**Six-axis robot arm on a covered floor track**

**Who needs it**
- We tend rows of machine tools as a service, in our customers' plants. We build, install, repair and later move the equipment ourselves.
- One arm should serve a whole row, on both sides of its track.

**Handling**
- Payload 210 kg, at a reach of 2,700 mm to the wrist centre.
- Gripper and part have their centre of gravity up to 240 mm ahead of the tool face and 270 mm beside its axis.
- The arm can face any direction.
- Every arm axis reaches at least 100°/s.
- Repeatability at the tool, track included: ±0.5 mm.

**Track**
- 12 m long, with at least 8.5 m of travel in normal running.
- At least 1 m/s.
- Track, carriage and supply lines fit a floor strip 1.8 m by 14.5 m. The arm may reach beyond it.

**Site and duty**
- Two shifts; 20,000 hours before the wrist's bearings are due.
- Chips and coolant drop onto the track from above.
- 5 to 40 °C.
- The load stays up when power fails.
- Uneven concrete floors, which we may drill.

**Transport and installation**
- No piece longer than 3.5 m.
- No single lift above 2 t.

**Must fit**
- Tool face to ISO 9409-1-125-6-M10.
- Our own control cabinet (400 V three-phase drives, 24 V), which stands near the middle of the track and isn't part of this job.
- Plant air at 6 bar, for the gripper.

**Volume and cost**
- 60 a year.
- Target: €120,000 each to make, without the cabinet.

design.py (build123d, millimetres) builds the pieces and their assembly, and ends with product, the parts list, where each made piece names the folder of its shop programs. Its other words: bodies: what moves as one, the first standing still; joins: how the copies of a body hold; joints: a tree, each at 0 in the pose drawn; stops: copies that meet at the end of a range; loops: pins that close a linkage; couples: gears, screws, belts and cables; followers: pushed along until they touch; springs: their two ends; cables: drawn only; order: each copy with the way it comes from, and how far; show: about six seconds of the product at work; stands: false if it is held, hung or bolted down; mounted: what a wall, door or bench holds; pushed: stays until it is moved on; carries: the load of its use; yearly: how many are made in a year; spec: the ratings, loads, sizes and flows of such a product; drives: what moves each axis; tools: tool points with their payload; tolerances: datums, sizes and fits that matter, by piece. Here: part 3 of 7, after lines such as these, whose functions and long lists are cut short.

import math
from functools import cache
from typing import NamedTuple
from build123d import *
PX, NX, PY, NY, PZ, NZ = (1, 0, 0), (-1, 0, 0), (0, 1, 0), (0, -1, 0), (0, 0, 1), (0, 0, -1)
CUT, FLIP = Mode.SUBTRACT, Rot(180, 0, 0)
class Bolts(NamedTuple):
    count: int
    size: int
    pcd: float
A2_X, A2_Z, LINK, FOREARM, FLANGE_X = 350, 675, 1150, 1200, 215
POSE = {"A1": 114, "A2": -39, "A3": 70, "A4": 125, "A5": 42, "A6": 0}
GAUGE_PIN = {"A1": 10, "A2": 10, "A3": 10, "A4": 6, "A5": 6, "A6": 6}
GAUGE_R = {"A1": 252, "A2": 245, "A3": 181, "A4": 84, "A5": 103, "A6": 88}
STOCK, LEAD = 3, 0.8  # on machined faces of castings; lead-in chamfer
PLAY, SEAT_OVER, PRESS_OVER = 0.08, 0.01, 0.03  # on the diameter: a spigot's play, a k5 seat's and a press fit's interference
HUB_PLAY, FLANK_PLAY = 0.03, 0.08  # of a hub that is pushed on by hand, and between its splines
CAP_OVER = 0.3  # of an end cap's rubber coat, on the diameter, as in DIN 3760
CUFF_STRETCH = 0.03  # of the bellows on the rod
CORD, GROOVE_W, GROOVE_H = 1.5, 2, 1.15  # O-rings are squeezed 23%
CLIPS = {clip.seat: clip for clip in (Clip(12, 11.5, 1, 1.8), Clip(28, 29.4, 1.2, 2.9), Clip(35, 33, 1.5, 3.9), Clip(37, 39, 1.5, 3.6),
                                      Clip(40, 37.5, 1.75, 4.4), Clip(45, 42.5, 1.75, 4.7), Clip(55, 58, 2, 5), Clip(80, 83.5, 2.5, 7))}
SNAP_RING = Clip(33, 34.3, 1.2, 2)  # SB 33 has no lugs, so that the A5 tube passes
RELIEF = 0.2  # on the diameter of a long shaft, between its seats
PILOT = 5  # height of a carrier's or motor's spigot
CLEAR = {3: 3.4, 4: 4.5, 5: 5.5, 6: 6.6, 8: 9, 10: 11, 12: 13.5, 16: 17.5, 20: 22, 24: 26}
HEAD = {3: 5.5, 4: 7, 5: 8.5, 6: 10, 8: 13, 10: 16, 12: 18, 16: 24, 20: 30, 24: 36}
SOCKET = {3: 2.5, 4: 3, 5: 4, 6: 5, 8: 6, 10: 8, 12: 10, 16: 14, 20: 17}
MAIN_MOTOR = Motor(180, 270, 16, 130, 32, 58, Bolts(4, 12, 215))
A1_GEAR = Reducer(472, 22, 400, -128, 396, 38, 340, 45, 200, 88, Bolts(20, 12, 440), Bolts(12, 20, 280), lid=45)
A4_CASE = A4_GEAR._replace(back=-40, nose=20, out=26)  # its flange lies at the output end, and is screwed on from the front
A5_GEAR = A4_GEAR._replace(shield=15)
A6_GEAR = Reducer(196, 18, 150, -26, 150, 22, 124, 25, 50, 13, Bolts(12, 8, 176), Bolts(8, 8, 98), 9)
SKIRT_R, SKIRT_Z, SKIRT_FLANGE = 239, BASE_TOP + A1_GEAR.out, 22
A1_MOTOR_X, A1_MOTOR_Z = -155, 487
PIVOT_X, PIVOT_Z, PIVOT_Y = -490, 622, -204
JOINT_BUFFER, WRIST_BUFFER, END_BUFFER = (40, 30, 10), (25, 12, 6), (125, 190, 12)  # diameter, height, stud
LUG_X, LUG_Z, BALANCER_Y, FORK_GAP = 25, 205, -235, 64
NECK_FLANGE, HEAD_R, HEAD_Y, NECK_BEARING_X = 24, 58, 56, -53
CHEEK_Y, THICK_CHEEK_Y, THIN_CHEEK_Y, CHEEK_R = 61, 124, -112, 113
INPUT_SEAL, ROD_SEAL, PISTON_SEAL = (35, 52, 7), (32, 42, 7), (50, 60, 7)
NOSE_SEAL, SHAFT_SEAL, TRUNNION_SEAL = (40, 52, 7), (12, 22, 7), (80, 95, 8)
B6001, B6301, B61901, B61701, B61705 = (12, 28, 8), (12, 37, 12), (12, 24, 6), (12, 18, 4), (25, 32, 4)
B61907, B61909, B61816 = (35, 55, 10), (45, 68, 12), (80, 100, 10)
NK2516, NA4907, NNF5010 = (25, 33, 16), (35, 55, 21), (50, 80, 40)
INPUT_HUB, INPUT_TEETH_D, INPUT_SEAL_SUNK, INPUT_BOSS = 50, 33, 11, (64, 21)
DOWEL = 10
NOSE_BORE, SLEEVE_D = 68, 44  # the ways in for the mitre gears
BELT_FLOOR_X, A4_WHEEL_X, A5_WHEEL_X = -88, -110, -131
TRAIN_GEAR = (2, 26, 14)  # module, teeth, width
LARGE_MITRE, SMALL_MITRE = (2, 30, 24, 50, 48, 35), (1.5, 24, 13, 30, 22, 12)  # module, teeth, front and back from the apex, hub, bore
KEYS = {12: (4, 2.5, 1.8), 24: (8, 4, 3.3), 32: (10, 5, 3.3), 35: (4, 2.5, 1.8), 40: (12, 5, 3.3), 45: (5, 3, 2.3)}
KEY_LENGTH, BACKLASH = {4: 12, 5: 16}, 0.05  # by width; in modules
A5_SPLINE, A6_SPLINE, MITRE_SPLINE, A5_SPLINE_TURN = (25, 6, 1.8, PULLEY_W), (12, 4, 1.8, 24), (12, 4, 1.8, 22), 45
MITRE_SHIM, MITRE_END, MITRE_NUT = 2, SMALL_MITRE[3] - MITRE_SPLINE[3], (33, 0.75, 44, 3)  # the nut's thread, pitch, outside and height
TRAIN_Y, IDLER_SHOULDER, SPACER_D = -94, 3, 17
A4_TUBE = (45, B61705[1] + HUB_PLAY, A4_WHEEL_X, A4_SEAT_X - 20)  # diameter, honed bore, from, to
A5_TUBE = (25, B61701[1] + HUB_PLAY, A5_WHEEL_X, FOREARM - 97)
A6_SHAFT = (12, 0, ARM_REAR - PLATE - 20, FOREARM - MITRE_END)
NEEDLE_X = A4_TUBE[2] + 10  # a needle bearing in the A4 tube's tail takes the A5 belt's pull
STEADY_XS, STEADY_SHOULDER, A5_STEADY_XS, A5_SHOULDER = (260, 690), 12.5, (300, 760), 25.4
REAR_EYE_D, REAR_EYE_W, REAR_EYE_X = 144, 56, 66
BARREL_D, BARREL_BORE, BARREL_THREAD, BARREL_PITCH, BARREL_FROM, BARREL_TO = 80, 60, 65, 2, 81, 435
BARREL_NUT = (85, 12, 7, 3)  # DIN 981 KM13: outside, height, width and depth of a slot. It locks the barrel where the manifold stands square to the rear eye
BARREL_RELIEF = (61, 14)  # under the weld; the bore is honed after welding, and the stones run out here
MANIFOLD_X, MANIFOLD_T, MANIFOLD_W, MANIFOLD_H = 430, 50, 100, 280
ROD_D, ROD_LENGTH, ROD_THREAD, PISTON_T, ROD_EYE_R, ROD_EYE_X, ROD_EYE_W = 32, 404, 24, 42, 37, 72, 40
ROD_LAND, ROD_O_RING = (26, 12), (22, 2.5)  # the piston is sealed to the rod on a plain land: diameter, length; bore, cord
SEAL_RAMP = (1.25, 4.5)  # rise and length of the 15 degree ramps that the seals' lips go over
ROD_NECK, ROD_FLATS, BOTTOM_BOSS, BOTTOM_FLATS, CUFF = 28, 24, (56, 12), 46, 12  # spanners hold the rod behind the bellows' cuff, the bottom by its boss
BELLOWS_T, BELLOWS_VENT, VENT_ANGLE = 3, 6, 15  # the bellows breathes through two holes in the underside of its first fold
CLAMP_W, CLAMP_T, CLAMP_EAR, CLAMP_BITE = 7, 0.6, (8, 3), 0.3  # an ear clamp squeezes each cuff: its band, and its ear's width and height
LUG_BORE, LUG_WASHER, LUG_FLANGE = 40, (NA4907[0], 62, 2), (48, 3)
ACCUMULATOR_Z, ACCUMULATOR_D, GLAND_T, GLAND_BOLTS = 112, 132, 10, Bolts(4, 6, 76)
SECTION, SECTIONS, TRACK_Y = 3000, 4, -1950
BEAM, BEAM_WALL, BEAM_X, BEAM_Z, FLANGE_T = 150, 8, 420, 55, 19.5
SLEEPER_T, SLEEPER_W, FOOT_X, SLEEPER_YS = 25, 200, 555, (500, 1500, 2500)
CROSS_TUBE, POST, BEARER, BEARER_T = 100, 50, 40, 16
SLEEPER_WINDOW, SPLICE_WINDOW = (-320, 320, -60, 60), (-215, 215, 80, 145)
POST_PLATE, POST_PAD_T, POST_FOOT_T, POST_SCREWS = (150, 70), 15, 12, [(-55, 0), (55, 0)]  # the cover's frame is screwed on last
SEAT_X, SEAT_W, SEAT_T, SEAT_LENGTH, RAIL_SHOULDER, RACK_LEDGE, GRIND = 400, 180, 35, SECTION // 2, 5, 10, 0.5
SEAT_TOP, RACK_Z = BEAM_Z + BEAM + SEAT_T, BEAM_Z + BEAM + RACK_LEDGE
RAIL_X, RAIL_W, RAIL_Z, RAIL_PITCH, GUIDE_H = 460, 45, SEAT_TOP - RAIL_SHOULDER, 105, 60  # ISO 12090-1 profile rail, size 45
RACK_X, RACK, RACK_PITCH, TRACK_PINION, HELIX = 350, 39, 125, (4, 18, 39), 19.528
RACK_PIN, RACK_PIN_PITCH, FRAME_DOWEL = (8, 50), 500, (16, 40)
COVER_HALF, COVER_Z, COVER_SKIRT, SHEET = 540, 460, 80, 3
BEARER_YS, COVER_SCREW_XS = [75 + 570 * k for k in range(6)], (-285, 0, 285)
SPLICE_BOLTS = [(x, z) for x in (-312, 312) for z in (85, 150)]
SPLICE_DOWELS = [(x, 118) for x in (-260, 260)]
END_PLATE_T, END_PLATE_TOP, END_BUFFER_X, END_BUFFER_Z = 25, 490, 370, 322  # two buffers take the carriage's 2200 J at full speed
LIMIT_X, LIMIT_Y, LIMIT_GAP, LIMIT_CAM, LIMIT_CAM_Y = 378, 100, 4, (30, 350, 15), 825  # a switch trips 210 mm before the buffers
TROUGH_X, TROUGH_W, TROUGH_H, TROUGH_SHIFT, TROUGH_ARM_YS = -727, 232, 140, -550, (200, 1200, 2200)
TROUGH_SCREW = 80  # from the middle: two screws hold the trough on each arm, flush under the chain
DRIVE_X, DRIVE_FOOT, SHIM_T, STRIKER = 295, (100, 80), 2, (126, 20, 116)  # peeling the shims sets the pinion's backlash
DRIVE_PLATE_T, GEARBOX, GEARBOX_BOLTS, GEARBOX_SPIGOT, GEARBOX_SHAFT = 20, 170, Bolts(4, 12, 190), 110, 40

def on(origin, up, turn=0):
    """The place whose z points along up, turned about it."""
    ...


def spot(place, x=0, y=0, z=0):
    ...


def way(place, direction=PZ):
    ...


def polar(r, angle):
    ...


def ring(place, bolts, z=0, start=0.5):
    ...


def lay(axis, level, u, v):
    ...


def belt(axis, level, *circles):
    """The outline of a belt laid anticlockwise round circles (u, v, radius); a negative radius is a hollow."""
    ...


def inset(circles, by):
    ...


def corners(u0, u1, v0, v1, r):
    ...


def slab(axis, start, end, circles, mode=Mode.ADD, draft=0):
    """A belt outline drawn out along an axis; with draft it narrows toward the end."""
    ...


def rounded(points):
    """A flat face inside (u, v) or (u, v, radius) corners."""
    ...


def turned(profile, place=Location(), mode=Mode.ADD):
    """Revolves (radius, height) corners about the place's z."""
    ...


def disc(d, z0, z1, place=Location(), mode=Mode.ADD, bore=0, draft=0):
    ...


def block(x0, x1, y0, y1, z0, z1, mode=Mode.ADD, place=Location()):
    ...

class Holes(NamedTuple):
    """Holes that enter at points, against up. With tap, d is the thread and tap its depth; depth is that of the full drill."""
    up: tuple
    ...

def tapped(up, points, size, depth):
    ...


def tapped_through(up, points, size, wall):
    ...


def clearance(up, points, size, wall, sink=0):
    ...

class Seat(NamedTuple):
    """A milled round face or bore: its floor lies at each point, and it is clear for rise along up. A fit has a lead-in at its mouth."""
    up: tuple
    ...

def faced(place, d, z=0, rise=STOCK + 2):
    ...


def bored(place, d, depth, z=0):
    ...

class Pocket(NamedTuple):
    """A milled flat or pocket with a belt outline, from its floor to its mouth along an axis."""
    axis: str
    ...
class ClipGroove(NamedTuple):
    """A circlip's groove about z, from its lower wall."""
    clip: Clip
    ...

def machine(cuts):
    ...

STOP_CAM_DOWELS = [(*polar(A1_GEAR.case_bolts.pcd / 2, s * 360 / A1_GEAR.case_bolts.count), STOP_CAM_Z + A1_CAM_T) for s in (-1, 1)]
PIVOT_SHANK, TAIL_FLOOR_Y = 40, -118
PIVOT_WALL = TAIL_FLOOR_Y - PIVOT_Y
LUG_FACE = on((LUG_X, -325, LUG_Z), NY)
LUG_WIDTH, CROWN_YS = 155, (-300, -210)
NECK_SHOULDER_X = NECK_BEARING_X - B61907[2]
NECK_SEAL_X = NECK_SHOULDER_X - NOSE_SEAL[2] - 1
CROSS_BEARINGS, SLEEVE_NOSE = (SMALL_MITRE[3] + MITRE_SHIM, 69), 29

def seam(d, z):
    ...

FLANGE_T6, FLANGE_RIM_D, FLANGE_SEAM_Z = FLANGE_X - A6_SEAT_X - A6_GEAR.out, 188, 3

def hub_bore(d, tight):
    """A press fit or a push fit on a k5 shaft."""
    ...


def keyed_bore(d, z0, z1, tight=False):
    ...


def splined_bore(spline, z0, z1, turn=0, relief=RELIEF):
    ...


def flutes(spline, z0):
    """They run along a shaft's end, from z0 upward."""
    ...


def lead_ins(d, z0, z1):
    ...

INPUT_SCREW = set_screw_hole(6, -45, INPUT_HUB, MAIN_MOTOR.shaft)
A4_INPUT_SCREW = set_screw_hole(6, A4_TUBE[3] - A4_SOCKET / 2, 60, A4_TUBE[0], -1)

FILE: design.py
def make_felt_axle():
    """Drawn from the drive plate's face; oil comes in at its head."""
    start, end = PINION_FROM - DRIVE_PLATE_T - 0.1, PINION_FROM - DRIVE_PLATE_T + RACK + 0.1
    return make_turned([(0, -15), (5, -15), (5, 0), (12, 0), (12, start), (6, start), (6, end), (12, end), (12, end + 4), (0, end + 4)])


def make_mitre_gear(size):
    """Bought; the apex of its cone is the origin."""
    # The curve along its Zerol teeth is left out
    module, count, front, back, hub, bore = size
    r, flat = module * count / 2, math.sqrt(0.5)
    flank = [(v * module, module * (math.pi / 4 + 0.05 + 0.364 * v + 0.08 * v * v)) for v in (-1.25, 0, 1)]
    gap = [(v, -w) for v, w in reversed(flank)] + flank
    rim = [((r + v * flat) / (r - v * flat), n * 360 / count + math.degrees(w / (r + v * flat))) for n in range(count) for v, w in gap]
    with BuildPart() as gear:
        loft([Pos(0, 0, z) * rounded([polar(slope * z, angle) for slope, angle in rim]) for z in (front, r + 2 * module)], ruled=True)
        turned([(0, front), (2 * r - front, front), (r - 1.5 * module, r + 1.5 * module), (0, r + 1.5 * module)], mode=Mode.INTERSECT)
        disc(hub, r, back)
        if size is SMALL_MITRE:
            splined_bore(MITRE_SPLINE, front, back, relief=0)
        else:
            keyed_bore(bore, front, back)
        lead_ins(bore, front, back)
    return gear.part


def keyway(d, z):
    """For a key whose middle lies at z."""
    width, depth, _ = KEYS[d]
    return Pocket("x", d / 2 - depth, d / 2 + 1, [(0, z + s * (KEY_LENGTH[width] - width) / 2, width / 2) for s in (-1, 1)])


def lands(*steps):
    """An outline of (diameter, from, to) steps."""
    return [(d / 2, z) for d, *ends in steps for z in ends]


def stud_outline(d, pitch, shoulder, tip):
    """A thread from its tip to a shoulder, with chamfer and relief."""
    s, core = math.copysign(1, shoulder - tip), d / 2 - 0.7 * pitch
    relief = shoulder - s * max(2 * pitch, 3)
    return [(0, tip), (core, tip), (d / 2, tip + s * 0.7 * pitch), (d / 2, relief), (core, relief), (core, shoulder)]


def spanner_flats(across, d, z0, z1):
    return [Pocket("x", s * across / 2, s * (d / 2 + 1), corners(-d / 2, d / 2, z0, z1, 6.5)) for s in (1, -1)]


A4_R, CUP_R = (A4_TUBE[0] + SEAT_OVER) / 2, NK2516[1] / 2 - SEAT_OVER  # N6, since the needle bearing's ring turns under the belt's pull
A4_KEYS, A4_GROOVE = [(A4_TUBE[0], A4_TUBE[2] + 10), (A4_TUBE[0], A4_TUBE[3] - 10)], ClipGroove(CLIPS[A4_TUBE[0]], BELT_FLOOR_X + B61909[2])
NEEDLE_GROOVE = ClipGroove(SNAP_RING, NEEDLE_X - SNAP_RING.t - 0.1)

A4_OUTSIDE = [(A4_R - 0.3, A4_TUBE[3]), (A4_R, A4_TUBE[3] - 0.3), (A4_R, A4_TUBE[2] + 0.3), (A4_R - 0.3, A4_TUBE[2])]
A4_BORES = [(2 * CUP_R, A4_TUBE[2] + LEAD, NEEDLE_X + NK2516[2]), (A4_TUBE[1], NEEDLE_X + NK2516[2], A4_TUBE[3] - LEAD)]
A4_INSIDE = [(CUP_R + LEAD, A4_TUBE[2]), *lands(*A4_BORES), (A4_TUBE[1] / 2 + LEAD, A4_TUBE[3])]


def make_a4_tube():
    return make_turned(A4_OUTSIDE + A4_INSIDE, [A4_GROOVE, NEEDLE_GROOVE, *(keyway(*seat) for seat in A4_KEYS)])


# The nose of the A5 tube carries the large mitre and its bearing outside. Inside, a 6001 locates the A6 shaft and a 61901 floats 42 mm
# behind it, so that the small mitre gives 0.03 mm at rated torque. Both seals run on hardened, ground lands; z runs back from the wrist's centre
NOSE_FROM, NOSE_SEAT_Z, NOSE_SOCKET_Z = LARGE_MITRE[2] - MITRE_NUT[3], 28, FOREARM - A5_TUBE[3]
NOSE_TO, NOSE_TAIL_D, NOSE_R = NOSE_SOCKET_Z + 30, 38, (B61907[0] + SEAT_OVER) / 2
A6_BEARING_Z, A6_SECOND_Z, A6_SEAL_Z = SMALL_MITRE[3] + MITRE_SHIM, 75, NOSE_SOCKET_Z - 3
A6_SHOULDER_Z, A6_SEAL_MOUTH = A6_BEARING_Z + B6001[2], A6_SEAL_Z - SHAFT_SEAL[2] - 2
NOSE_STUD = stud_outline(*MITRE_NUT[:2], NOSE_SEAT_Z, NOSE_FROM)
NOSE_LANDS = [(2 * NOSE_R, NOSE_SEAT_Z + 0.5, -NECK_SHOULDER_X), (NOSE_SEAL[0], -NECK_SHOULDER_X, 2 - NECK_SEAL_X), (NOSE_TAIL_D, 6 - NECK_SEAL_X, NOSE_TO)]
NOSE_OUTSIDE = [*NOSE_STUD[1:], (NOSE_R - 0.5, NOSE_SEAT_Z), *lands(*NOSE_LANDS)]
NOSE_BORES = [(B6001[1], NOSE_FROM + 0.5, A6_SHOULDER_Z), (B61901[1] + SEAT_OVER, A6_SHOULDER_Z + 0.3, A6_SEAL_MOUTH),
              (SHAFT_SEAL[1], A6_SEAL_MOUTH + 2, A6_SEAL_Z), (B61701[1] + 1, A6_SEAL_Z, NOSE_SOCKET_Z),
              (hub_bore(A5_TUBE[0], True), NOSE_SOCKET_Z, NOSE_TO - LEAD)]
NOSE_INSIDE = [(B6001[1] / 2 + 0.5, NOSE_FROM), *lands(NOSE_BORES[0]), (B61901[1] / 2 + 0.3, A6_SHOULDER_Z),
               *lands(*NOSE_BORES[1:]), (A5_TUBE[0] / 2 + LEAD, NOSE_TO)]
NOSE_GROOVE = ClipGroove(CLIPS[B6001[1]], A6_BEARING_Z - CLIPS[B6001[1]].t - 0.1)
NOSE_KEY, NOSE_SCREW = (B61907[0], LARGE_MITRE[3] - 6), tapped_through(PY, [(0, NOSE_TAIL_D / 2, NOSE_TO - 8)], 6, 8)
MITRE_NUT_CUTS = [Holes(PZ, ring(Pos(0, 0, MITRE_NUT[3]), Bolts(4, 0, (MITRE_NUT[0] + MITRE_NUT[2]) / 2)), 2.5, MITRE_NUT[3] + 1)]  # for a pin socket


def make_a5_nose():
    return make_turned(NOSE_OUTSIDE[::-1] + NOSE_INSIDE, [NOSE_GROOVE, keyway(*NOSE_KEY), NOSE_SCREW])


def make_mitre_shim():
    """It slides over the key."""
    height = -NECK_BEARING_X - LARGE_MITRE[3]
    with BuildPart() as shim:
        disc(LARGE_MITRE[5] + 6, 0, height)
        keyed_bore(LARGE_MITRE[5], 0, height)
    return shim.part


def make_mitre_nut():
    bore, _, outside, height = MITRE_NUT
    with BuildPart() as nut:
        disc(outside, 0, height, bore=bore)
        machine(MITRE_NUT_CUTS)
    return nut.part


# A raceway, the steadies' seats and the nose's, with the tube relieved between them
A5_STEPS = [A5_TUBE[2], NEEDLE_X - 2, NEEDLE_X + NK2516[2] + 4, A5_STEADY_XS[0] - 6, *A5_STEADY_XS, A5_STEADY_XS[1] + 6, FOREARM - NOSE_TO, A5_TUBE[3]]
A5_OVERS = (-RELIEF, 0, -RELIEF, SEAT_OVER, A5_SHOULDER - A5_TUBE[0], SEAT_OVER, -RELIEF, SEAT_OVER)
A5_LANDS = [(A5_TUBE[0] + over, *ends) for over, *ends in zip(A5_OVERS, A5_STEPS, A5_STEPS[1:])]
A5_MOUTH = Holes(PZ, [(0, 0, A5_TUBE[3])], B61701[1], 2, sink=B61701[1] + 2 * LEAD)


def make_a5_tube():
    with BuildPart() as tube:
        turned(lands(*A5_LANDS, (A5_TUBE[1], A5_TUBE[3], A5_TUBE[2])))
        chamfer(tube.faces().sort_by(Axis.Z)[-1].outer_wire().edges(), 0.3)
        machine([A5_MOUTH, *flutes(A5_SPLINE, A5_TUBE[2])])
    return tube.part


A6_STEPS = [A6_SHAFT[2], STEADY_XS[0] - 6, *STEADY_XS, STEADY_XS[1] + 6, FOREARM - A6_SEAL_Z - 4, A6_SHAFT[3]]
A6_LANDS = [(A6_SHAFT[0] + over, *ends)
            for over, *ends in zip((-RELIEF, SEAT_OVER, STEADY_SHOULDER - A6_SHAFT[0], SEAT_OVER, -RELIEF, SEAT_OVER), A6_STEPS, A6_STEPS[1:])]
SHAFT_CLIP = CLIPS[A6_SHAFT[0]]
MITRE_GROOVE = ClipGroove(SHAFT_CLIP, SMALL_MITRE[2] - MITRE_SHIM - SHAFT_CLIP.t - 0.1)
A6_SHAFT_GROOVES = [ClipGroove(SHAFT_CLIP, FOREARM - z - MITRE_GROOVE.width) for z in (A6_SECOND_Z + B61901[2], MITRE_GROOVE.z)]
A6_FLUTES = flutes(A6_SPLINE, A6_SHAFT[2]) + flutes(MITRE_SPLINE, FOREARM - SMALL_MITRE[3])


def make_a6_shaft():
    with BuildPart() as shaft:
        turned([(0, A6_SHAFT[2]), *lands(*A6_LANDS), (0, A6_SHAFT[3])])
        chamfer(shaft.faces().sort_by(Axis.Z)[-1].edges(), 0.3)
        machine(A6_SHAFT_GROOVES + A6_FLUTES)
    return shaft.part


CROSS_KEY, CROSS_FLUTES = (B6301[0], TRAIN_GEAR[2] / 2 - TRAIN_Y), flutes(MITRE_SPLINE, MITRE_END)
CROSS_R, CROSS_WAIST = (B6301[0] + SEAT_OVER) / 2, 18
CROSS_GROOVE, CROSS_END = ClipGroove(CLIPS[B6301[0]], TRAIN_GEAR[2] - TRAIN_Y), -THIN_CHEEK_Y - 1
CROSS_OUTSIDE = [(0, CROSS_END), (5.5, CROSS_END), (CROSS_R, CROSS_END - 0.5), (CROSS_R, CROSS_BEARINGS[1]), (CROSS_WAIST / 2, CROSS_BEARINGS[1]),
                 (CROSS_WAIST / 2, CROSS_BEARINGS[0] + B6301[2]), (CROSS_R, CROSS_BEARINGS[0] + B6301[2]),
                 (CROSS_R, MITRE_END + 0.3), (5.7, MITRE_END), (0, MITRE_END)]


def make_cross_shaft():
    return make_turned(CROSS_OUTSIDE, [CROSS_GROOVE, MITRE_GROOVE, keyway(*CROSS_KEY), *CROSS_FLUTES])


def make_key(width):
    with BuildPart() as key:
        with BuildSketch():
            SlotOverall(KEY_LENGTH[width], width)
        extrude(amount=width)
        chamfer(key.edges().filter_by(Plane.XY), 0.06 * width)
    return key.part


# ---------------------------------------------------------------- Bought motors, reducers, bearings and seals

def motor_outline(motor):
    """A square with a flute at each corner, for the screws."""
    h, f = motor.side / 2, motor.bolts.pcd / math.sqrt(8) - 1.2 * motor.bolts.size
    quarter = [(h, f - 4), (f + 4, f - 4), (f - 4, f + 4), (f - 4, h)]
    return rounded([spot(Rot(0, 0, 90 * k), u, v)[:2] for k in range(4) for u, v in quarter])


def motor_levels(motor):
    """Where the stator, the brake and the resolver's housing end."""
    return [round(f * motor.length) for f in (0.56, 0.78, 0.93)]


def motor_sockets(motor):
    """The power socket and the resolver socket."""
    return [on((motor.side / 2 + 16, s * motor.side / 8, motor.length - 94), NZ) for s in (1, -1)]


def make_motor_stator(motor):
    h, end = motor.side / 2, motor_levels(motor)[0]
    with BuildPart() as stator:
        slab("z", 0, motor.flange, corners(-h, h, -h, h, 10))
        extrude(motor_outline(motor), end, dir=PZ)
        disc(motor.spigot - PLAY, -PILOT, 0)
        turned([(0, -PILOT), (20.03, -PILOT), (20.03, 3), (34.03, 3), (34.03, 18), (20.03, 18), (20.03, 24),
                (0.55 * h + 0.5, 24), (0.55 * h + 0.5, end - 14), (20.03, end - 14), (20.03, end), (0, end)], mode=CUT)
        machine([clearance(PZ, ring(Pos(0, 0, motor.flange), motor.bolts), motor.bolts.size, motor.flange)])
    return stator.part


def make_motor_rotor(motor, hollow=False):
    stator, _, end = motor_levels(motor)
    width, _, depth = KEYS[motor.shaft]
    with BuildPart() as rotor:
        disc(40, 0, end - 6)
        disc(0.55 * motor.side, 24.1, stator - 14.1)
        if hollow:
            splined_bore(A6_SPLINE, 0, A6_SPLINE[-1])
        else:
            disc(motor.shaft + SEAT_OVER, -motor.shaft_length, 0)
            block(0, motor.shaft / 2 + depth - 0.3, -width / 2, width / 2, 3 - motor.shaft_length, -12)
    return rotor.part


def make_motor_bearing():
    """The balls and cage of the front bearing."""
    return make_turned([(20.03, 3.05), (34, 3.05), (34, 17.95), (20.03, 17.95)])


def make_motor_brake(motor):
    start, end, _ = motor_levels(motor)
    with BuildPart() as brake:
        extrude(Pos(0, 0, start) * motor_outline(motor), end - start, dir=PZ)
        chamfer(brake.edges().filter_by(Plane.XY), 1)
        disc(40.2, start, end, mode=CUT)
    return brake.part


def make_motor_resolver(motor):
    _, start, end = motor_levels(motor)
    h = motor.side / 2
    with BuildPart() as resolver:
        extrude(Pos(0, 0, start) * motor_outline(motor), end - start, dir=PZ)
        turned([(0, end), (0.86 * h, end), (0.78 * h, motor.length, 6), (0, motor.length)])
        disc(0.7 * h, motor.length - 2, motor.length, mode=CUT)
        with PolarLocations(0.86 * h, 4, 45), Locations((0, 0, end)):  # the end cap's screws, each in a notch
            Cylinder(0.12 * h, motor.length - end, align=(Align.CENTER, Align.CENTER, Align.MIN), mode=CUT)
            add(make_screw("ISO4762", 6, 6))
        slab("x", h, h + 30, corners(-h / 2, h / 2, motor.length - 76, end - 4, 8))
        for socket in motor_sockets(motor):
            disc(26, -20, 0, socket)
        disc(41, start, end - 4, mode=CUT)
    return resolver.part


def reducer_races(gear, gap):
    """The carrier's outline, with the two angular-contact races that hold it in the case."""
    r, back = gear.carrier / 2 + gap, gear.back + gear.lid
    return [(r, back), (r, back + 8), (r + 6, back + 14), (r + 6, gear.nose - 14), (r, gear.nose - 8), (r, gear.nose)]


def reducer_inlet(gear):
    """Where the input gear enters the lid."""
    return Pos(A1_MOTOR_X * (gear is A1_GEAR), 0, gear.back)


def make_reducer_case(gear):
    races, bolts = reducer_races(gear, 0.04), gear.case_bolts
    spigot = (gear.spigot - PLAY) / 2
    with BuildPart() as case:
        turned([(0, gear.back), (spigot - 5, gear.back), (spigot - 5, -11),
                (spigot - LEAD, -11), (spigot, LEAD - 11), (spigot, 0), (gear.flange_d / 2, 0),
                (gear.flange_d / 2, gear.flange - 1), (gear.flange_d / 2 - 1, gear.flange), (0, gear.flange)])
        disc(gear.nose_d, 0, gear.nose)
        turned([(0, races[0][1] - 1), (races[0][0], races[0][1] - 1), *races[1:], (0, gear.nose)], mode=CUT)
        machine([clearance(PZ, ring(Pos(0, 0, gear.flange), bolts), bolts.size, gear.flange)])
        if gear.sunk:
            machine([Seat(PZ, ring(Pos(0, 0, gear.flange - gear.sunk), bolts), HEAD[bolts.size] + 2, gear.sunk)])
        if gear.shield:
            top = gear.nose + gear.shield
            turned([(races[0][0], gear.nose), (gear.nose_d / 2, gear.nose), (gear.nose_d / 2, top), (0, top), (0, top - 4), (races[0][0], top - 4)])
            machine([Holes(PZ, ring(Pos(0, 0, top) * Rot(0, 0, -POSE["A5"]), gear.carrier_bolts), 19, 4)])
        if gear.lid:
            inlet = reducer_inlet(gear)
            disc(INPUT_BOSS[0], 0, INPUT_BOSS[1], inlet)
            disc(INPUT_SEAL[0] + 1.1, 0, gear.lid + INPUT_BOSS[1], inlet, CUT)
            machine([bored(inlet * FLIP, INPUT_SEAL[1], INPUT_SEAL_SUNK + INPUT_SEAL[2])])
        disc(gear.bore + 0.1, -200, 200, mode=CUT)
        if gear is A6_GEAR:
            seam(gear.flange_d, FLANGE_SEAM_Z)
            machine([clearance(PZ, [(0, GAUGE_R["A6"], gear.flange)], GAUGE_PIN["A6"], gear.flange)])
        if gear is A4_CASE:
            machine([clearance(PZ, [(0, GAUGE_R["A4"], gear.flange)], GAUGE_PIN["A4"], gear.flange)])
        if gear is A1_GEAR:
            disc(gear.bore + 13, gear.back, 0, mode=CUT)
            pierce("z", [p[:2] for p in STOP_CAM_DOWELS], FRAME_DOWEL[0])
    return case.part


def make_reducer_carrier(gear):
    races, bolts, side = reducer_races(gear, 0), gear.carrier_bolts, math.copysign(1, gear.out)
    with BuildPart() as carrier:
        turned([(0, races[0][1]), *races, (0, gear.nose)])
        disc(gear.carrier - 12 * (side < 0), 0, gear.out)
        turned([(0, 0), ((gear.pilot - PLAY) / 2, 0), ((gear.pilot - PLAY) / 2, gear.out + side * (PILOT - LEAD)),
                (gear.pilot / 2 - LEAD, gear.out + side * PILOT), (0, gear.out + side * PILOT)])
        if gear is A1_GEAR:  # the harness's guard tube
            disc(gear.bore + 12, SKIRT_Z - A1_MOTOR_Z, 0)
        elif gear.lid:
            disc(INPUT_BOSS[0] + 2, 0, INPUT_BOSS[1] + 1, reducer_inlet(gear), CUT)
        disc(gear.bore + 0.1, -300, 300, mode=CUT)
        if gear in (A5_GEAR, A6_GEAR):
            disc(gear.bore + 9, gear.nose + gear.shield - 30.1, gear.nose + gear.shield - 19.9, mode=CUT)
        if side < 0:
            machine([clearance(PZ, ring(Pos(0, 0, gear.nose), bolts), bolts.size, gear.nose - gear.out)])
        else:
            machine([carrier_threads(gear), Holes(PZ, [(bolts.pcd / 2, 0, gear.out)], DOWEL, DOWEL + 2)])
    return carrier.part


def carrier_threads(gear):
    return tapped(PZ, ring(Pos(0, 0, gear.out), gear.carrier_bolts), gear.carrier_bolts.size, 1.75 * gear.carrier_bolts.size)


def make_input_gear(d, tip, mouth, hub=0, socket=0, depth=0):
    """A reducer's sun shaft from mouth to tip, with a keyed socket in a hub, or else a stub that a mitre is shrunk on."""
    with BuildPart() as gear:
        disc(d, mouth, tip)
        inward = math.copysign(1, tip - mouth)
        if hub:
            disc(hub, mouth, mouth + inward * (depth + 3))
            keyed_bore(socket, *sorted((mouth, mouth + inward * depth)))
        else:
            disc(d + 2, mouth, mouth + depth, mode=CUT, bore=socket + HUB_PLAY + PRESS_OVER)
            disc(d + 8, tip - 30, tip - 20)
        if socket == SMALL_MITRE[5]:
            machine(flutes(MITRE_SPLINE, MITRE_END))
        elif socket == LARGE_MITRE[5]:
            width, _, key = KEYS[socket]
            block(0, socket / 2 + key - 0.3, -width / 2, width / 2, mouth + 2, mouth + 2 + KEY_LENGTH[width])
        elif socket == A4_TUBE[0]:
            disc(B61705[1] + 2, mouth, tip, mode=CUT)
            machine([A4_INPUT_SCREW])
    return gear.part


def make_main_input_gear(length, lid=MAIN_MOTOR.shaft_length):
    """The reducer's lid lies so far from the motor. The teeth pass clear of the seal's lip, and a 15 degree cone leads it onto the hardened land."""
    r, tip, cone = INPUT_SEAL[0] / 2, INPUT_TEETH_D / 2, -lid - INPUT_BOSS[1]
    with BuildPart() as gear:
        add(make_input_gear(2 * r, -length, -PILOT - 2, INPUT_HUB, MAIN_MOTOR.shaft, MAIN_MOTOR.shaft_length - PILOT - 1))
        turned([(r, cone), (r + 1, cone), (r + 1, -length), (tip, -length), (tip, cone - (r - tip) / math.tan(math.radians(15)))], mode=CUT)
        machine([INPUT_SCREW])
    return gear.part


GEARBOX_MOTOR = on((GEARBOX / 2 + 50, 0, -GEARBOX / 2 - 8), PX, -90)
GEARBOX_CLIP = on((20, -GEARBOX / 2, -140), NY, -65)
GEARBOX_THREADS = [tapped(PZ, ring(Location(), GEARBOX_BOLTS), 12, 24), tapped(PX, ring(GEARBOX_MOTOR, MAIN_MOTOR.bolts), 12, 22),
                   tapped(NY, [spot(GEARBOX_CLIP)], 6, 12)]
PINION_FROM = DRIVE_PLATE_T + RACK_X - RACK - DRIVE_X
OUTPUT_THREAD = tapped(PZ, [(0, 0, PINION_FROM + RACK - 0.5)], 16, 28)


def make_track_gearbox():
    h = GEARBOX / 2
    with BuildPart() as case:
        slab("z", -GEARBOX - 8, 0, corners(-h, h, -h, h, 12))
        block(-90, 90, -90, 90, -50, 0, place=GEARBOX_MOTOR)
        disc(GEARBOX_SPIGOT - PLAY, 0, 12)
        turned([(0, 12), (25.03, 12), (25.03, -30), (60.5, -30), (60.5, -60), (23, -60), (23, -121), (0, -121)], mode=CUT)
        turned([(0, 0), (MAIN_MOTOR.spigot / 2, 0), (MAIN_MOTOR.spigot / 2, -6), (25.03, -6), (25.03, -125), (0, -125)], GEARBOX_MOTOR, CUT)
        machine(GEARBOX_THREADS)
    return case.part


def make_gearbox_output():
    with BuildPart() as shaft:
        disc(GEARBOX_SHAFT + SEAT_OVER, 0, OUTPUT_THREAD.points[0][2])
        turned([(0, PINION_FROM), (25, PINION_FROM), (25, -30.1), (60, -30.1), (60, -59.9), (22, -59.9), (22, -120), (0, -120)])
        block(0, 23, -6, 6, PINION_FROM + 3, PINION_FROM + RACK - 3)
        machine([OUTPUT_THREAD])
    return shaft.part


def make_ring(bore, outside, width):
    """A bush, needle bearing or spacer."""
    with BuildPart() as part:
        disc(outside, 0, width, bore=bore + 0.08)
    return part.part


def make_bearing_ring(size, outer, over=SEAT_OVER, set_back=0):
    """The outer ring is drawn with its balls and seals."""
    bore, outside, width = size
    split = bore + 0.32 * (outside - bore)
    with BuildPart() as part:
        disc(outside + over if outer else split, set_back, width - set_back, bore=split + 0.06 if outer else bore)
        chamfer(part.edges().filter_by(GeomType.CIRCLE).group_by(SortBy.RADIUS)[-outer], min(0.4, width / 20))
        disc(split + 1, width / 3 + 0.03 * outer, 2 * width / 3 - 0.03 * outer, mode=Mode.ADD if outer else CUT, bore=split - 1 + 0.06 * outer)
    return part.part


def make_lip_seal(bore, outside, width, squeeze=0):
    """Both lips of a hydraulic seal stand out by half its squeeze."""
    r, big, lip = bore / 2, outside / 2, squeeze / 2
    with BuildPart() as seal:
        turned([(r + 1, 0), (big, 0), (big + lip, width - 3), (big + lip, width), (big - 1.5, width),
                (big - 1.5, 2), (r + 2.5, 2), (r + 2.5, width - 1), (r - lip, width - 1), (r - lip, width - 3)])
    return seal.part


def make_o_ring(groove):
    """Drawn in its groove, before it is squeezed."""
    path = belt(groove.axis, groove.floor + groove.side * CORD / 2, *groove.circles)
    with BuildPart() as cord:
        with BuildSketch(Plane(path @ 0, x_dir=groove.up, z_dir=path % 0)):
            Circle(CORD / 2)
        sweep(path=path)
    return cord.part


def make_circlip(clip, lugs=(-1, 1)):
    r, out = clip.groove / 2, math.copysign(clip.width, clip.seat - clip.groove)
    with BuildPart() as part:
        disc(2 * (r + out), 0, clip.t, bore=clip.groove)
        block(-clip.width, clip.width, -clip.seat, 0, 0, clip.t, CUT)
        for side in lugs:
            lug = Rot(0, 0, side * math.degrees(1.5 * clip.width / (r + out))) * Pos(0, -r - 0.9 * out, 0)
            disc(1.5 * clip.width, 0, clip.t, lug)
            disc(0.7 * clip.width, 0, clip.t, lug, CUT)
    return part.part


def make_nose_cap():
    """A steel cup in a rubber coat."""
    r = (NOSE_BORE + CAP_OVER) / 2
    return make_turned([(r, 0), (r, 8), (0, 8), (0, 6), (r - 2, 6), (r - 2, 0)])


def make_pin(d, length, over=2 * SEAT_OVER):
    with BuildPart() as pin:
        disc(d + over, 0, length)
        chamfer(pin.edges().filter_by(GeomType.CIRCLE), 0.6)
    return pin.part


def make_buffer(d, height, stud):
    with BuildPart() as buffer:
        turned([(0, -1.5 * stud), (stud / 2, -1.5 * stud), (stud / 2, 0), (d / 2, 0), (d / 2, height, d / 10), (0, height)])
    return buffer.part


@cache
def make_screw(standard, size, length):
    with BuildPart() as screw:
        turned([(0, -length), (size / 2 - 0.5, -length), (size / 2, 0.5 - length), (size / 2, 0), (0, 0)])
        top = {"ISO4762": size, "ISO7380": 0.55 * size, "ISO10642": 0, "ISO4026": 0, "ISO4017": 0.625 * size}[standard]
        if standard == "ISO4017":
            with BuildSketch():
                RegularPolygon(HEAD[size] / 2, 6, major_radius=False)
            extrude(amount=top)
            turned([(HEAD[size] / 2 - 0.5, top), (HEAD[size], top), (HEAD[size], top - 0.29 * HEAD[size])], mode=CUT)
            return screw.part
        if standard == "ISO4762":
            turned([(0, 0), (HEAD[size] / 2, 0), (HEAD[size] / 2, 0.9 * top), (0.44 * HEAD[size], top), (0, top)])
        elif standard == "ISO7380":
            turned([(0, 0), (0.875 * size, 0), (0.875 * size, top, 0.85 * top), (0, top)])
        elif standard == "ISO10642":
            turned([(0, 0), (1.12 * size, 0), (0, -1.12 * size)])
        with BuildSketch(Plane.XY.offset(top)):
            RegularPolygon(SOCKET[size] * (0.5 if standard == "ISO4762" else 0.4), 6, major_radius=False)
        extrude(amount=-0.4 * size, mode=CUT)
    return screw.part


def make_hexagon(flats, height, bore=0, stud=0, length=0):
    """A nut, or with a stud a plug or standoff."""
    with BuildPart() as part:
        with BuildSketch():
            RegularPolygon(flats / 2, 6, major_radius=False)
        extrude(amount=height)
        if stud:
            disc(stud, -length, 0)
        if bore:
            disc(bore, 2 * bool(stud), height, mode=CUT)
    return part.part


def make_lock_nut(size, flats, body, height):
    with BuildPart() as nut:
        add(make_hexagon(flats, body, size))
        disc(0.94 * flats, body, height, bore=size, draft=20)
    return nut.part


# ---------------------------------------------------------------- Counterbalance; round pieces are drawn along z

REAR_EYE_OUTSIDE = [(REAR_EYE_D / 2 - 3, REAR_EYE_W), (REAR_EYE_D / 2, REAR_EYE_W - 3), (REAR_EYE_D / 2, 3), (REAR_EYE_D / 2 - 3, 0)]
REAR_BEARING_Z, REAR_LIP_D = (REAR_EYE_W - NNF5010[2]) / 2, 70
REAR_EYE_INSIDE = [(NNF5010[1] / 2 + LEAD, 0), *lands((NNF5010[1], LEAD, REAR_EYE_W - REAR_BEARING_Z),
                                                     (REAR_LIP_D, REAR_EYE_W - REAR_BEARING_Z, REAR_EYE_W - LEAD)), (REAR_LIP_D / 2 + LEAD, REAR_EYE_W)]
REAR_EYE_GROOVE = ClipGroove(CLIPS[NNF5010[1]], REAR_BEARING_Z - CLIPS[NNF5010[1]].t - 0.1)
REAR_EYE_CUTS = [Seat(PX, [(REAR_EYE_X, 0, REAR_EYE_W / 2)], 90, 8), tapped(PX, [(REAR_EYE_X, 0, REAR_EYE_W / 2)], ROD_THREAD, 34)]
BOTTOM_STUD = 25  # its thread opens on the unloaded side of the bearing


def make_rear_eye():
    with BuildPart() as eye:
        turned(REAR_EYE_OUTSIDE + REAR_EYE_INSIDE)
        machine([REAR_EYE_GROOVE, *REAR_EYE_CUTS])
    return eye.part


BOTTOM_FRONT, BOTTOM_CHAMFER = BARREL_FROM + 21, 0.7 * BARREL_PITCH
BOTTOM_TOP = BOTTOM_FRONT + BOTTOM_BOSS[1]
BOTTOM_OUTSIDE = [(0, BOTTOM_TOP), *lands((BOTTOM_BOSS[0], BOTTOM_TOP, BOTTOM_FRONT)), (BARREL_THREAD / 2 - BOTTOM_CHAMFER, BOTTOM_FRONT),
                  *lands((BARREL_THREAD, BOTTOM_FRONT - BOTTOM_CHAMFER, REAR_EYE_X + BOTTOM_CHAMFER)), (BARREL_THREAD / 2 - BOTTOM_CHAMFER, REAR_EYE_X),
                  *reversed(stud_outline(ROD_THREAD, 3, REAR_EYE_X, REAR_EYE_X - BOTTOM_STUD))]
BOTTOM_CUTS = spanner_flats(BOTTOM_FLATS, BOTTOM_BOSS[0], BOTTOM_FRONT + 1, BOTTOM_TOP + 7)
BARREL_MOUTH = lands((BARREL_THREAD, BARREL_FROM, BOTTOM_FRONT + 3), (BARREL_THREAD - BARREL_PITCH, BOTTOM_FRONT + 3, BOTTOM_FRONT + 10))
BARREL_RUN = (BARREL_BORE, BOTTOM_FRONT + 16, BARREL_TO - BARREL_RELIEF[1])
BARREL_INSIDE = BARREL_MOUTH + lands(BARREL_RUN, (BARREL_RELIEF[0], BARREL_RUN[2] + 2, BARREL_TO))
BREATHER_PORT = on((0, -BARREL_D / 2, BOTTOM_FRONT + 6.5), NY)  # vents the room behind the piston
BARREL_CUTS = [tapped_through(NY, [spot(BREATHER_PORT)], 5, (BARREL_D - BARREL_BORE) / 2)]
ROD_R, ROD_GROOVE = (ROD_D - 0.06) / 2, (ROD_O_RING[0], -ROD_LENGTH - 4.7, -ROD_LENGTH - 8)
ROD_NECK_R, ROD_CUTS = ROD_D / 2 - SEAL_RAMP[0], spanner_flats(ROD_FLATS, ROD_D, 1 - ROD_NECK, -CUFF - 1)
ROD_OUTSIDE = [*stud_outline(ROD_THREAD, 3, 0, 30), (ROD_NECK_R, 0), (ROD_NECK_R, -ROD_NECK), (ROD_R, -ROD_NECK - SEAL_RAMP[1]), (ROD_R, -ROD_LENGTH),
               *lands((ROD_LAND[0] - HUB_PLAY, -ROD_LENGTH, ROD_GROOVE[1]), ROD_GROOVE, (ROD_LAND[0] - HUB_PLAY, ROD_GROOVE[2], -ROD_LENGTH - ROD_LAND[1])),
               *reversed(stud_outline(ROD_THREAD, 3, -ROD_LENGTH - ROD_LAND[1], -ROD_LENGTH - PISTON_T))]
PISTON_GROOVE, PISTON_THREAD = (PISTON_SEAL[0], 17, 25), PISTON_T - ROD_LAND[1] - 1
PISTON_INSIDE = [*lands((ROD_THREAD, 0, PISTON_THREAD), (ROD_LAND[0], PISTON_THREAD, PISTON_T - 2.5)), (ROD_LAND[0] / 2 + LEAD, PISTON_T)]
PISTON_OUTSIDE = [(29, PISTON_T), (29.95, PISTON_T - 1), (29.95, PISTON_GROOVE[2]), (PISTON_GROOVE[0] / 2, PISTON_GROOVE[2]),
                  (PISTON_GROOVE[0] / 2, PISTON_GROOVE[1]), (29.95, PISTON_GROOVE[1]), (29.95, 1), (29, 0)]
PISTON_CUTS = [Holes(NZ, [(s * 20, 0, 0) for s in (-1, 1)], 8, 10)]  # for a pin spanner
GLAND_CUFF_R, ROD_CUFF_R = 22, ROD_NECK_R * (1 - CUFF_STRETCH)
GLAND_OUTSIDE = [(GLAND_CUFF_R - 1, GLAND_T + 14), (GLAND_CUFF_R, GLAND_T + 13), (GLAND_CUFF_R, GLAND_T), (44, GLAND_T), (45, GLAND_T - 1), (45, 0)]
GLAND_INSIDE = [(ROD_D / 2 + 0.5, 0), (ROD_D / 2, 0.5), (ROD_D / 2, GLAND_T + 14)]
GLAND_CUTS = [clearance(PZ, ring(Pos(0, 0, GLAND_T), GLAND_BOLTS), 6, GLAND_T)]
PIVOT_GAP = PIVOT_Y - BALANCER_Y - REAR_EYE_W / 2
PIVOT_HEAD, PIVOT_COLLAR = PIVOT_GAP + REAR_EYE_W - REAR_BEARING_Z, 58
PIVOT_PIN_OUTSIDE = [(0, PIVOT_HEAD + 10), (PIVOT_COLLAR / 2 - 2, PIVOT_HEAD + 10), (PIVOT_COLLAR / 2, PIVOT_HEAD + 8), (PIVOT_COLLAR / 2, PIVOT_HEAD),
                     *lands((NNF5010[0] + SEAT_OVER, PIVOT_HEAD, 0)),
                     (PIVOT_SHANK / 2 + 0.025, 0), (PIVOT_SHANK / 2 + 0.025, -PIVOT_WALL - 6),
                     (PIVOT_SHANK / 2 - 1, -PIVOT_WALL - 8), (0, -PIVOT_WALL - 8)]
# The rod eye's bearings and a thrust washer on each side lie between the lug pin's shoulder and a bush in the other cheek;
# both are pressed in up to a spot face, so the fork stays as cast
LUG_MIDDLE, LUG_STACK = spot(LUG_FACE)[1] - BALANCER_Y, NA4907[2] + LUG_WASHER[2]
LUG_BUSH_NOSE, LUG_BUSH_END = LUG_MIDDLE - LUG_STACK - 0.4, -LUG_WIDTH - LUG_FLANGE[1]
LUG_LANDS = [(LUG_BORE + PRESS_OVER, 0, LUG_MIDDLE + LUG_STACK + 0.5), (NA4907[0] + SEAT_OVER, LUG_MIDDLE + LUG_STACK, LUG_BUSH_NOSE + 1),
             (NA4907[0] - 2 * SEAT_OVER, LUG_BUSH_NOSE + 1, LUG_BUSH_END - 4)]
LUG_PIN_OUTSIDE = [(0, 5), (22, 5), (23, 4), (23, 0), *lands(LUG_LANDS[0]), (LUG_BORE / 2 - 0.3, LUG_MIDDLE + LUG_STACK), *lands(*LUG_LANDS[1:]),
                   (NA4907[0] / 2 - 1, LUG_BUSH_END - 5), (0, LUG_BUSH_END - 5)]
LUG_BUSH_OUTSIDE = [(LUG_BORE / 2 - 0.5, LUG_BUSH_NOSE),
                    *lands((LUG_BORE + PRESS_OVER, LUG_BUSH_NOSE - 1, -LUG_WIDTH), (LUG_FLANGE[0], -LUG_WIDTH, LUG_BUSH_END))]
LUG_BUSH_INSIDE = [*lands((NA4907[0], LUG_BUSH_END, LUG_BUSH_NOSE - 0.5)), (NA4907[0] / 2 + 0.5, LUG_BUSH_NOSE)]
# Each pin has a circlip at its tip, and a thread for a puller in its head
PIVOT_PIN_CUTS = [ClipGroove(CLIPS[PIVOT_SHANK], -PIVOT_WALL - 3), tapped(PZ, [(0, 0, PIVOT_PIN_OUTSIDE[0][1])], 12, 20)]
LUG_PIN_CUTS = [ClipGroove(CLIPS[NA4907[0]], LUG_BUSH_END - 1.7), tapped(PZ, [(0, 0, LUG_PIN_OUTSIDE[0][1])], 12, 20)]


def make_turned(outline, cuts=()):
    with BuildPart() as part:
        turned(outline)
        machine(cuts)
    return part.part


def make_cylinder_bottom():
    return make_turned(BOTTOM_OUTSIDE, BOTTOM_CUTS)


def make_barrel_nut():
    outside, height, slot, depth = BARREL_NUT
    with BuildPart() as nut:
        disc(outside, 0, height, bore=BARREL_THREAD)
        chamfer(nut.faces().sort_by(Axis.Z)[-1].outer_wire().edges(), depth - 0.5)
        with PolarLocations(outside / 2, 4, 45):
            Box(2 * depth, slot, 2 * height, mode=CUT)
    return nut.part


def make_barrel():
    return make_turned([(BARREL_D / 2, BARREL_TO), (BARREL_D / 2, BARREL_FROM), *BARREL_INSIDE], BARREL_CUTS)


def make_piston_rod():
    return make_turned(ROD_OUTSIDE, ROD_CUTS)


def make_piston():
    return make_turned(PISTON_OUTSIDE + PISTON_INSIDE, PISTON_CUTS)


def make_rod_o_ring():
    with BuildPart() as cord:
        Torus(sum(ROD_O_RING) / 2, ROD_O_RING[1] / 2)
    return cord.part


def make_gland():
    return make_turned(GLAND_OUTSIDE + GLAND_INSIDE, GLAND_CUTS)


def make_pivot_pin():
    return make_turned(PIVOT_PIN_OUTSIDE, PIVOT_PIN_CUTS)


def make_lug_pin():
    return make_turned(LUG_PIN_OUTSIDE, LUG_PIN_CUTS)


def make_lug_bush():
    return make_turned(LUG_BUSH_OUTSIDE + LUG_BUSH_INSIDE)

# Oil leaves the rod side through the manifold's two galleries to the accumulators; their mouths take the filling coupling and the rupture disc
MANIFOLD_REAR, MANIFOLD_FRONT = on((0, 0, MANIFOLD_X), NZ), Pos(0, 0, MANIFOLD_X + MANIFOLD_T)
GALLERY_MOUTHS = [on((0, s * MANIFOLD_H / 2, MANIFOLD_X + 22), (0, s, 0)) for s in (1, -1)]
ACCUMULATOR_PORTS = [on((0, s * ACCUMULATOR_Z, MANIFOLD_X), NZ) for s in (1, -1)]
GAUGE_PORT = on((-MANIFOLD_W / 2, 75, MANIFOLD_X + 22), NX)
MANIFOLD_CUTS = [
    faced(MANIFOLD_REAR, BARREL_D + 0.2, MANIFOLD_X - BARREL_TO),
    Seat(NZ, [spot(MANIFOLD_REAR, z=-30)], 50, 25), bored(MANIFOLD_FRONT, ROD_SEAL[1], ROD_SEAL[2] + 0.5),
    Seat(PZ, [spot(MANIFOLD_FRONT, z=-21)], ROD_D + 0.4, 14), tapped(PZ, ring(MANIFOLD_FRONT, GLAND_BOLTS), 6, 12),
    Holes(NZ, [spot(p) for p in ACCUMULATOR_PORTS], 18, 26, 16, fine=1.5),
    *(Holes(way(p), [spot(p)], 14, MANIFOLD_H / 2 - 20, 16, fine=1.5) for p in GALLERY_MOUTHS),
    Holes(NX, [spot(GAUGE_PORT)], 10, MANIFOLD_W / 2, 13, fine=1),
    Pocket("x", 20, MANIFOLD_W / 2, corners(-MANIFOLD_H / 2 - 12, -65, MANIFOLD_X - 12, MANIFOLD_X + MANIFOLD_T + 12, 11))]  # the step clears the column's skirt


def manifold_blank():
    with BuildPart() as blank:
        block(-MANIFOLD_W / 2, MANIFOLD_W / 2, -MANIFOLD_H / 2, MANIFOLD_H / 2, MANIFOLD_X, MANIFOLD_X + MANIFOLD_T)
    return blank.part


def make_manifold():
    with BuildPart() as manifold:
        add(manifold_blank())
        machine(MANIFOLD_CUTS)
    return manifold.part


ROD_EYE_CUTS = [bored(Pos(0, 0, ROD_EYE_W / 2), NA4907[1], ROD_EYE_W + 0.5),  # K6: with the k5 pin it takes 15 of 25 to 50 microns of clearance
                faced(on((-ROD_EYE_X, 0, 0), NX), 76), tapped(NX, [(-ROD_EYE_X, 0, 0)], ROD_THREAD, 35)]


def rod_eye_blank():
    with BuildPart() as blank:
        slab("z", -ROD_EYE_W / 2, ROD_EYE_W / 2, [(0, 0, ROD_EYE_R), (-ROD_EYE_X, 19, STOCK), (-ROD_EYE_X, -19, STOCK)])
    return blank.part


def make_rod_eye():
    with BuildPart() as eye:
        add(rod_eye_blank())
        machine(ROD_EYE_CUTS)
    return eye.part


def make_accumulator():
    r = ACCUMULATOR_D / 2
    with BuildPart() as accumulator:
        turned([(0, -12), (9, -12), (9, 0), (18, 0), (18, 22), (38, 26), (r, 60, 60), (r, 150, 60), (36, 186), (16, 190), (16, 204), (0, 204)])
        disc(ACCUMULATOR_D + 2, 102, 108)  # girth weld
        add(Pos(0, 0, 2) * make_hexagon(41, 18))
        turned([(0, -12), (5, -12), (5, 62), (r - 10, 70, 20), (r - 10, 158, 30), (0, 162)], mode=CUT)
    return accumulator.part


def make_gauge():
    return make_turned([(0, -10), (5, -10), (5, 0), (9, 0), (9, 10), (31.5, 10), (31.5, 36), (29, 36), (29, 34), (0, 34)])


def make_bellows(length):
    folds = 8
    step = (length - 30) / folds
    crests = [min(52, 30 + 8 * (folds - 1 - k)) for k in range(folds)]
    inside = [(GLAND_CUFF_R, 0), (GLAND_CUFF_R, 14),
              *(p for k, r in enumerate(crests) for p in ((r - BELLOWS_T, 15 + (k + 0.5) * step), (max(r - 19, 18), 15 + (k + 1) * step))),
              (ROD_CUFF_R, length - CUFF), (ROD_CUFF_R, length)]
    with BuildPart() as bellows:
        turned(inside + [(r + BELLOWS_T, z) for r, z in reversed(inside)])
        for side in (-1, 1):
            disc(BELLOWS_VENT, GLAND_CUFF_R, crests[0] + 1, Rot(0, 0, side * VENT_ANGLE) * on((0, 0, 15 + step / 2), NY), CUT)
    return bellows.part


def make_ear_clamp(cuff_r):
    """Pinched shut on a cuff of that inside radius, with its ear toward +y."""
    r, (ear_w, ear_h) = cuff_r + BELLOWS_T - CLAMP_BITE, CLAMP_EAR
    with BuildPart() as clamp:
        disc(2 * (r + CLAMP_T), 0, CLAMP_W)
        block(-ear_w / 2, ear_w / 2, 0, r + CLAMP_T + ear_h, 0, CLAMP_W)
        block(CLAMP_T - ear_w / 2, ear_w / 2 - CLAMP_T, r + CLAMP_T, r + ear_h, 0, CLAMP_W, CUT)
        disc(2 * r, 0, CLAMP_W, mode=CUT)
    return clamp.part


# ---------------------------------------------------------------- Track bed; long pieces run along y from 0

def folded(axis, start, end, line, t, radius):
    """Sheet of thickness t, bent along a middle line of (u, v) corners and drawn out along an axis."""
    heads = [math.atan2(b[1] - a[1], b[0] - a[0]) for a, b in zip(line, line[1:])]
    sides = {1: [], -1: []}
    for (u, v), before, after in zip(line, heads[:1] + heads, heads + heads[-1:]):
        turn = (after - before + math.pi) % (2 * math.pi) - math.pi
        for side, points in sides.items():
            du, dv = polar(side * t / 2 / math.cos(turn / 2), math.degrees(before + turn / 2) + 90)
            points.append((u + du, v + dv, radius + t * (turn * side < 0)) if turn else (u + du, v + dv))
    plane = Plane(lay(axis, start, 0, 0), x_dir=lay(axis, 0, 1, 0), z_dir={"x": PX, "y": NY, "z": PZ}[axis])
    extrude(plane * rounded(sides[-1] + sides[1][::-1]), end - start, dir=lay(axis, 1, 0, 0))


def pierce(axis, points, d, start=-2000, end=2000):
    """Holes that the laser cuts."""
    add([Solid.make_cylinder(d / 2, end - start, Plane(lay(axis, start, u, v), z_dir=lay(axis, 1, 0, 0))) for u, v in points], mode=CUT)


# Square tubes: side, wall, length, holes
BEARER_Z = COVER_Z - SHEET - BEARER / 2
SPINE_Z = BEARER_Z - (BEARER + POST) / 2
CROSS_Z = BEAM_Z + BEAM / 2
ARM_ROOT = -BEAM_X - BEAM / 2
BEAM_TUBE = (BEAM, BEAM_WALL, SECTION - 2 * FLANGE_T, [Holes(NZ, [(0, 100, -BEAM / 2)], 8, BEAM_WALL + 1)])
CROSS_MEMBER = (CROSS_TUBE, 6, 2 * BEAM_X - BEAM, [Holes(NZ, [(0, 100, -CROSS_TUBE / 2)], 8, 7)])
POST_PAD_Z = CROSS_Z + CROSS_TUBE / 2
POST_Z = POST_PAD_Z + POST_PAD_T + POST_FOOT_T
POST_PAD_CUTS = [tapped_through(PZ, [(*p, POST_PAD_T) for p in POST_SCREWS], 12, POST_PAD_T)]
POST_TUBE = (POST, 4, SPINE_Z - POST / 2 - POST_Z, [Holes(NZ, [(0, 40, -POST / 2)], 8, 5)])
SPINE_TUBE = (POST, 4, SECTION - 60, [])
BEARER_LENGTH = 2 * COVER_HALF - 30
BEARER_CUTS = [tapped(PZ, [(0, BEARER_LENGTH / 2 + x, BEARER / 2) for x in COVER_SCREW_XS], 8, 16)]
TROUGH_ARM = (BEARER, 4, ARM_ROOT - TROUGH_X + TROUGH_W / 2,
              [tapped_through(PZ, [(0, ARM_ROOT - TROUGH_X + s * TROUGH_SCREW, BEARER / 2) for s in (-1, 1)], 5, 4)])


def make_tube(side, wall, length, cuts):
    with BuildPart() as tube:
        outline = corners(-side / 2, side / 2, -side / 2, side / 2, 2 * wall)
        slab("y", 0, length, outline)
        slab("y", 0, length, inset(outline, wall), CUT)
        machine(cuts)
    return tube.part


def make_beam():
    return make_tube(*BEAM_TUBE)


def make_cross_member():
    return make_tube(*CROSS_MEMBER)


def make_post():
    return make_tube(*POST_TUBE)


def post_plate(t):
    length, width = POST_PLATE
    with BuildPart() as plate:
        slab("z", 0, t, corners(-length / 2, length / 2, -width / 2, width / 2, 8))
    return plate.part


def make_post_pad():
    return machined(post_plate(POST_PAD_T), POST_PAD_CUTS)


def make_post_foot():
    with BuildPart() as foot:
        add(post_plate(POST_FOOT_T))
        pierce("z", POST_SCREWS, CLEAR[12])
    return foot.part


def make_spine():
    return make_tube(*SPINE_TUBE)


def make_cover_bearer():
    with BuildPart() as bearer:
        block(-BEARER_T / 2, BEARER_T / 2, 0, BEARER_LENGTH, -BEARER / 2, BEARER / 2)
        machine(BEARER_CUTS)
    return bearer.part


def make_trough_arm():
    return make_tube(*TROUGH_ARM)


def spaced(pitch, length):
    """Places at a pitch, half a pitch from each end."""
    return [pitch * (k + 0.5) for k in range(length // pitch)]


TRACK_LENGTH = SECTION * SECTIONS
# The rails' lengths butt in the middle of each seat, so their pitch runs on over the seats' joints and the bed's splices
SEAT_RAIL_YS = sorted(y for end in spaced(RAIL_PITCH, SEAT_LENGTH // 2) for y in (end, SEAT_LENGTH - end))
RAIL_YS = [start + y for start in range(0, TRACK_LENGTH, SEAT_LENGTH) for y in SEAT_RAIL_YS]
RACK_SCREW_Z = RACK_Z + 12
LIMIT_CAM_SCREWS = [(0, y, LIMIT_CAM[2]) for y in (-125, 125)]
LIMIT_CAM_CUTS = [clearance(PZ, LIMIT_CAM_SCREWS, 8, LIMIT_CAM[2], sink=18)]
BED_EARTH = on((SEAT_X + SEAT_W / 2, SEAT_LENGTH - RAIL_PITCH, RAIL_Z - 15), PX, 180)
PLUG_WELDS = Holes(PZ, [(SEAT_X + 10, y, SEAT_TOP) for y in spaced(250, SEAT_LENGTH)], 22, SEAT_T + 1)
RAIL_SEAT_CUTS = [
    Pocket("z", RAIL_Z, SEAT_TOP, corners(RAIL_X - RAIL_W / 2, SEAT_X + SEAT_W / 2 + 4, -24, SEAT_LENGTH + 24, 9)),
    Pocket("z", RACK_Z, SEAT_TOP, corners(SEAT_X - SEAT_W / 2 - 4, RACK_X, -24, SEAT_LENGTH + 24, 9)),
    tapped(PZ, [(RAIL_X, y, RAIL_Z) for y in SEAT_RAIL_YS], 12, 17),
    tapped(NX, [(RACK_X, y, RACK_SCREW_Z) for y in spaced(RACK_PITCH, SEAT_LENGTH)], 8, 14), tapped(PX, [spot(BED_EARTH)], 6, 12),
    Holes(NX, [(RACK_X, y, RACK_SCREW_Z) for y in spaced(RACK_PIN_PITCH, SEAT_LENGTH)], RACK_PIN[0], 18, ream=True),
    tapped(PZ, [(LIMIT_X, at + y, SEAT_TOP) for at in (LIMIT_CAM_Y, SEAT_LENGTH - LIMIT_CAM_Y) for _, y, _ in LIMIT_CAM_SCREWS], 8, 18)]


def make_limit_cam():
    with BuildPart() as cam:
        Box(*LIMIT_CAM, align=(Align.CENTER, Align.CENTER, Align.MIN))
        machine(LIMIT_CAM_CUTS)
    return cam.part


def rail_seat_blank():
    with BuildPart() as blank:
        block(SEAT_X - SEAT_W / 2, SEAT_X + SEAT_W / 2, 0, SEAT_LENGTH, SEAT_TOP - SEAT_T, SEAT_TOP)
    return blank.part


def make_rail_seat():
    return machined(rail_seat_blank(), [PLUG_WELDS, *RAIL_SEAT_CUTS])


ANCHORS = [(s * FOOT_X, y) for s in (-1, 1) for y in (-70, 70)]
SLEEPER_CUTS = [tapped_through(PZ, [(s * FOOT_X, 0, BEAM_Z) for s in (-1, 1)], 24, SLEEPER_T)]


def sleeper_blank():
    with BuildPart() as blank:
        slab("z", BEAM_Z - SLEEPER_T, BEAM_Z, corners(-FOOT_X - 45, FOOT_X + 45, -SLEEPER_W / 2, SLEEPER_W / 2, 15))
        slab("z", 0, BEAM_Z, corners(*SLEEPER_WINDOW, 30), CUT)
        pierce("z", ANCHORS, CLEAR[24])
    return blank.part


def machined(blank, cuts):
    with BuildPart() as part:
        add(blank)
        machine(cuts)
    return part.part


def make_sleeper():
    return machined(sleeper_blank(), SLEEPER_CUTS)


SPLICE_CUTS = [Holes(NY, [(x, 0, z) for x, z in SPLICE_DOWELS], FRAME_DOWEL[0], FLANGE_T + 3, ream=True)]


def splice_blank(stock=0):
    with BuildPart() as blank:
        slab("y", -stock, FLANGE_T, corners(ARM_ROOT - 12, 12 - ARM_ROOT, BEAM_Z - 12, BEAM_Z + BEAM - 1, 10))
        slab("y", -stock, FLANGE_T, corners(-330, 330, POST_PAD_Z, RAIL_Z, 15), CUT)  # the drive passes here
        slab("y", -stock, FLANGE_T, corners(*SPLICE_WINDOW, 20), CUT)
        pierce("y", SPLICE_BOLTS, CLEAR[20])
    return blank.part


def make_splice_flange():
    return machined(splice_blank(), SPLICE_CUTS)


END_PLATE_CUTS = [tapped_through(PY, [(s * END_BUFFER_X, 0, END_BUFFER_Z) for s in (-1, 1)], END_BUFFER[2], END_PLATE_T)]


def end_plate_blank():
    with BuildPart() as blank:
        slab("y", -END_PLATE_T, 0, corners(-COVER_HALF, COVER_HALF, BEAM_Z - 15, END_PLATE_TOP, 30))
        pierce("y", SPLICE_BOLTS, CLEAR[20])
    return blank.part


def make_end_plate():
    return machined(end_plate_blank(), END_PLATE_CUTS)


def make_cover():
    x, z = COVER_HALF - SHEET / 2, COVER_Z - SHEET / 2
    with BuildPart() as cover:
        folded("y", 1, SECTION - 1, [(-x, COVER_Z - COVER_SKIRT), (-x, z), (x, z), (x, COVER_Z - COVER_SKIRT)], SHEET, 4)
        pierce("z", [(x, y) for x in COVER_SCREW_XS for y in BEARER_YS], CLEAR[8])
    return cover.part
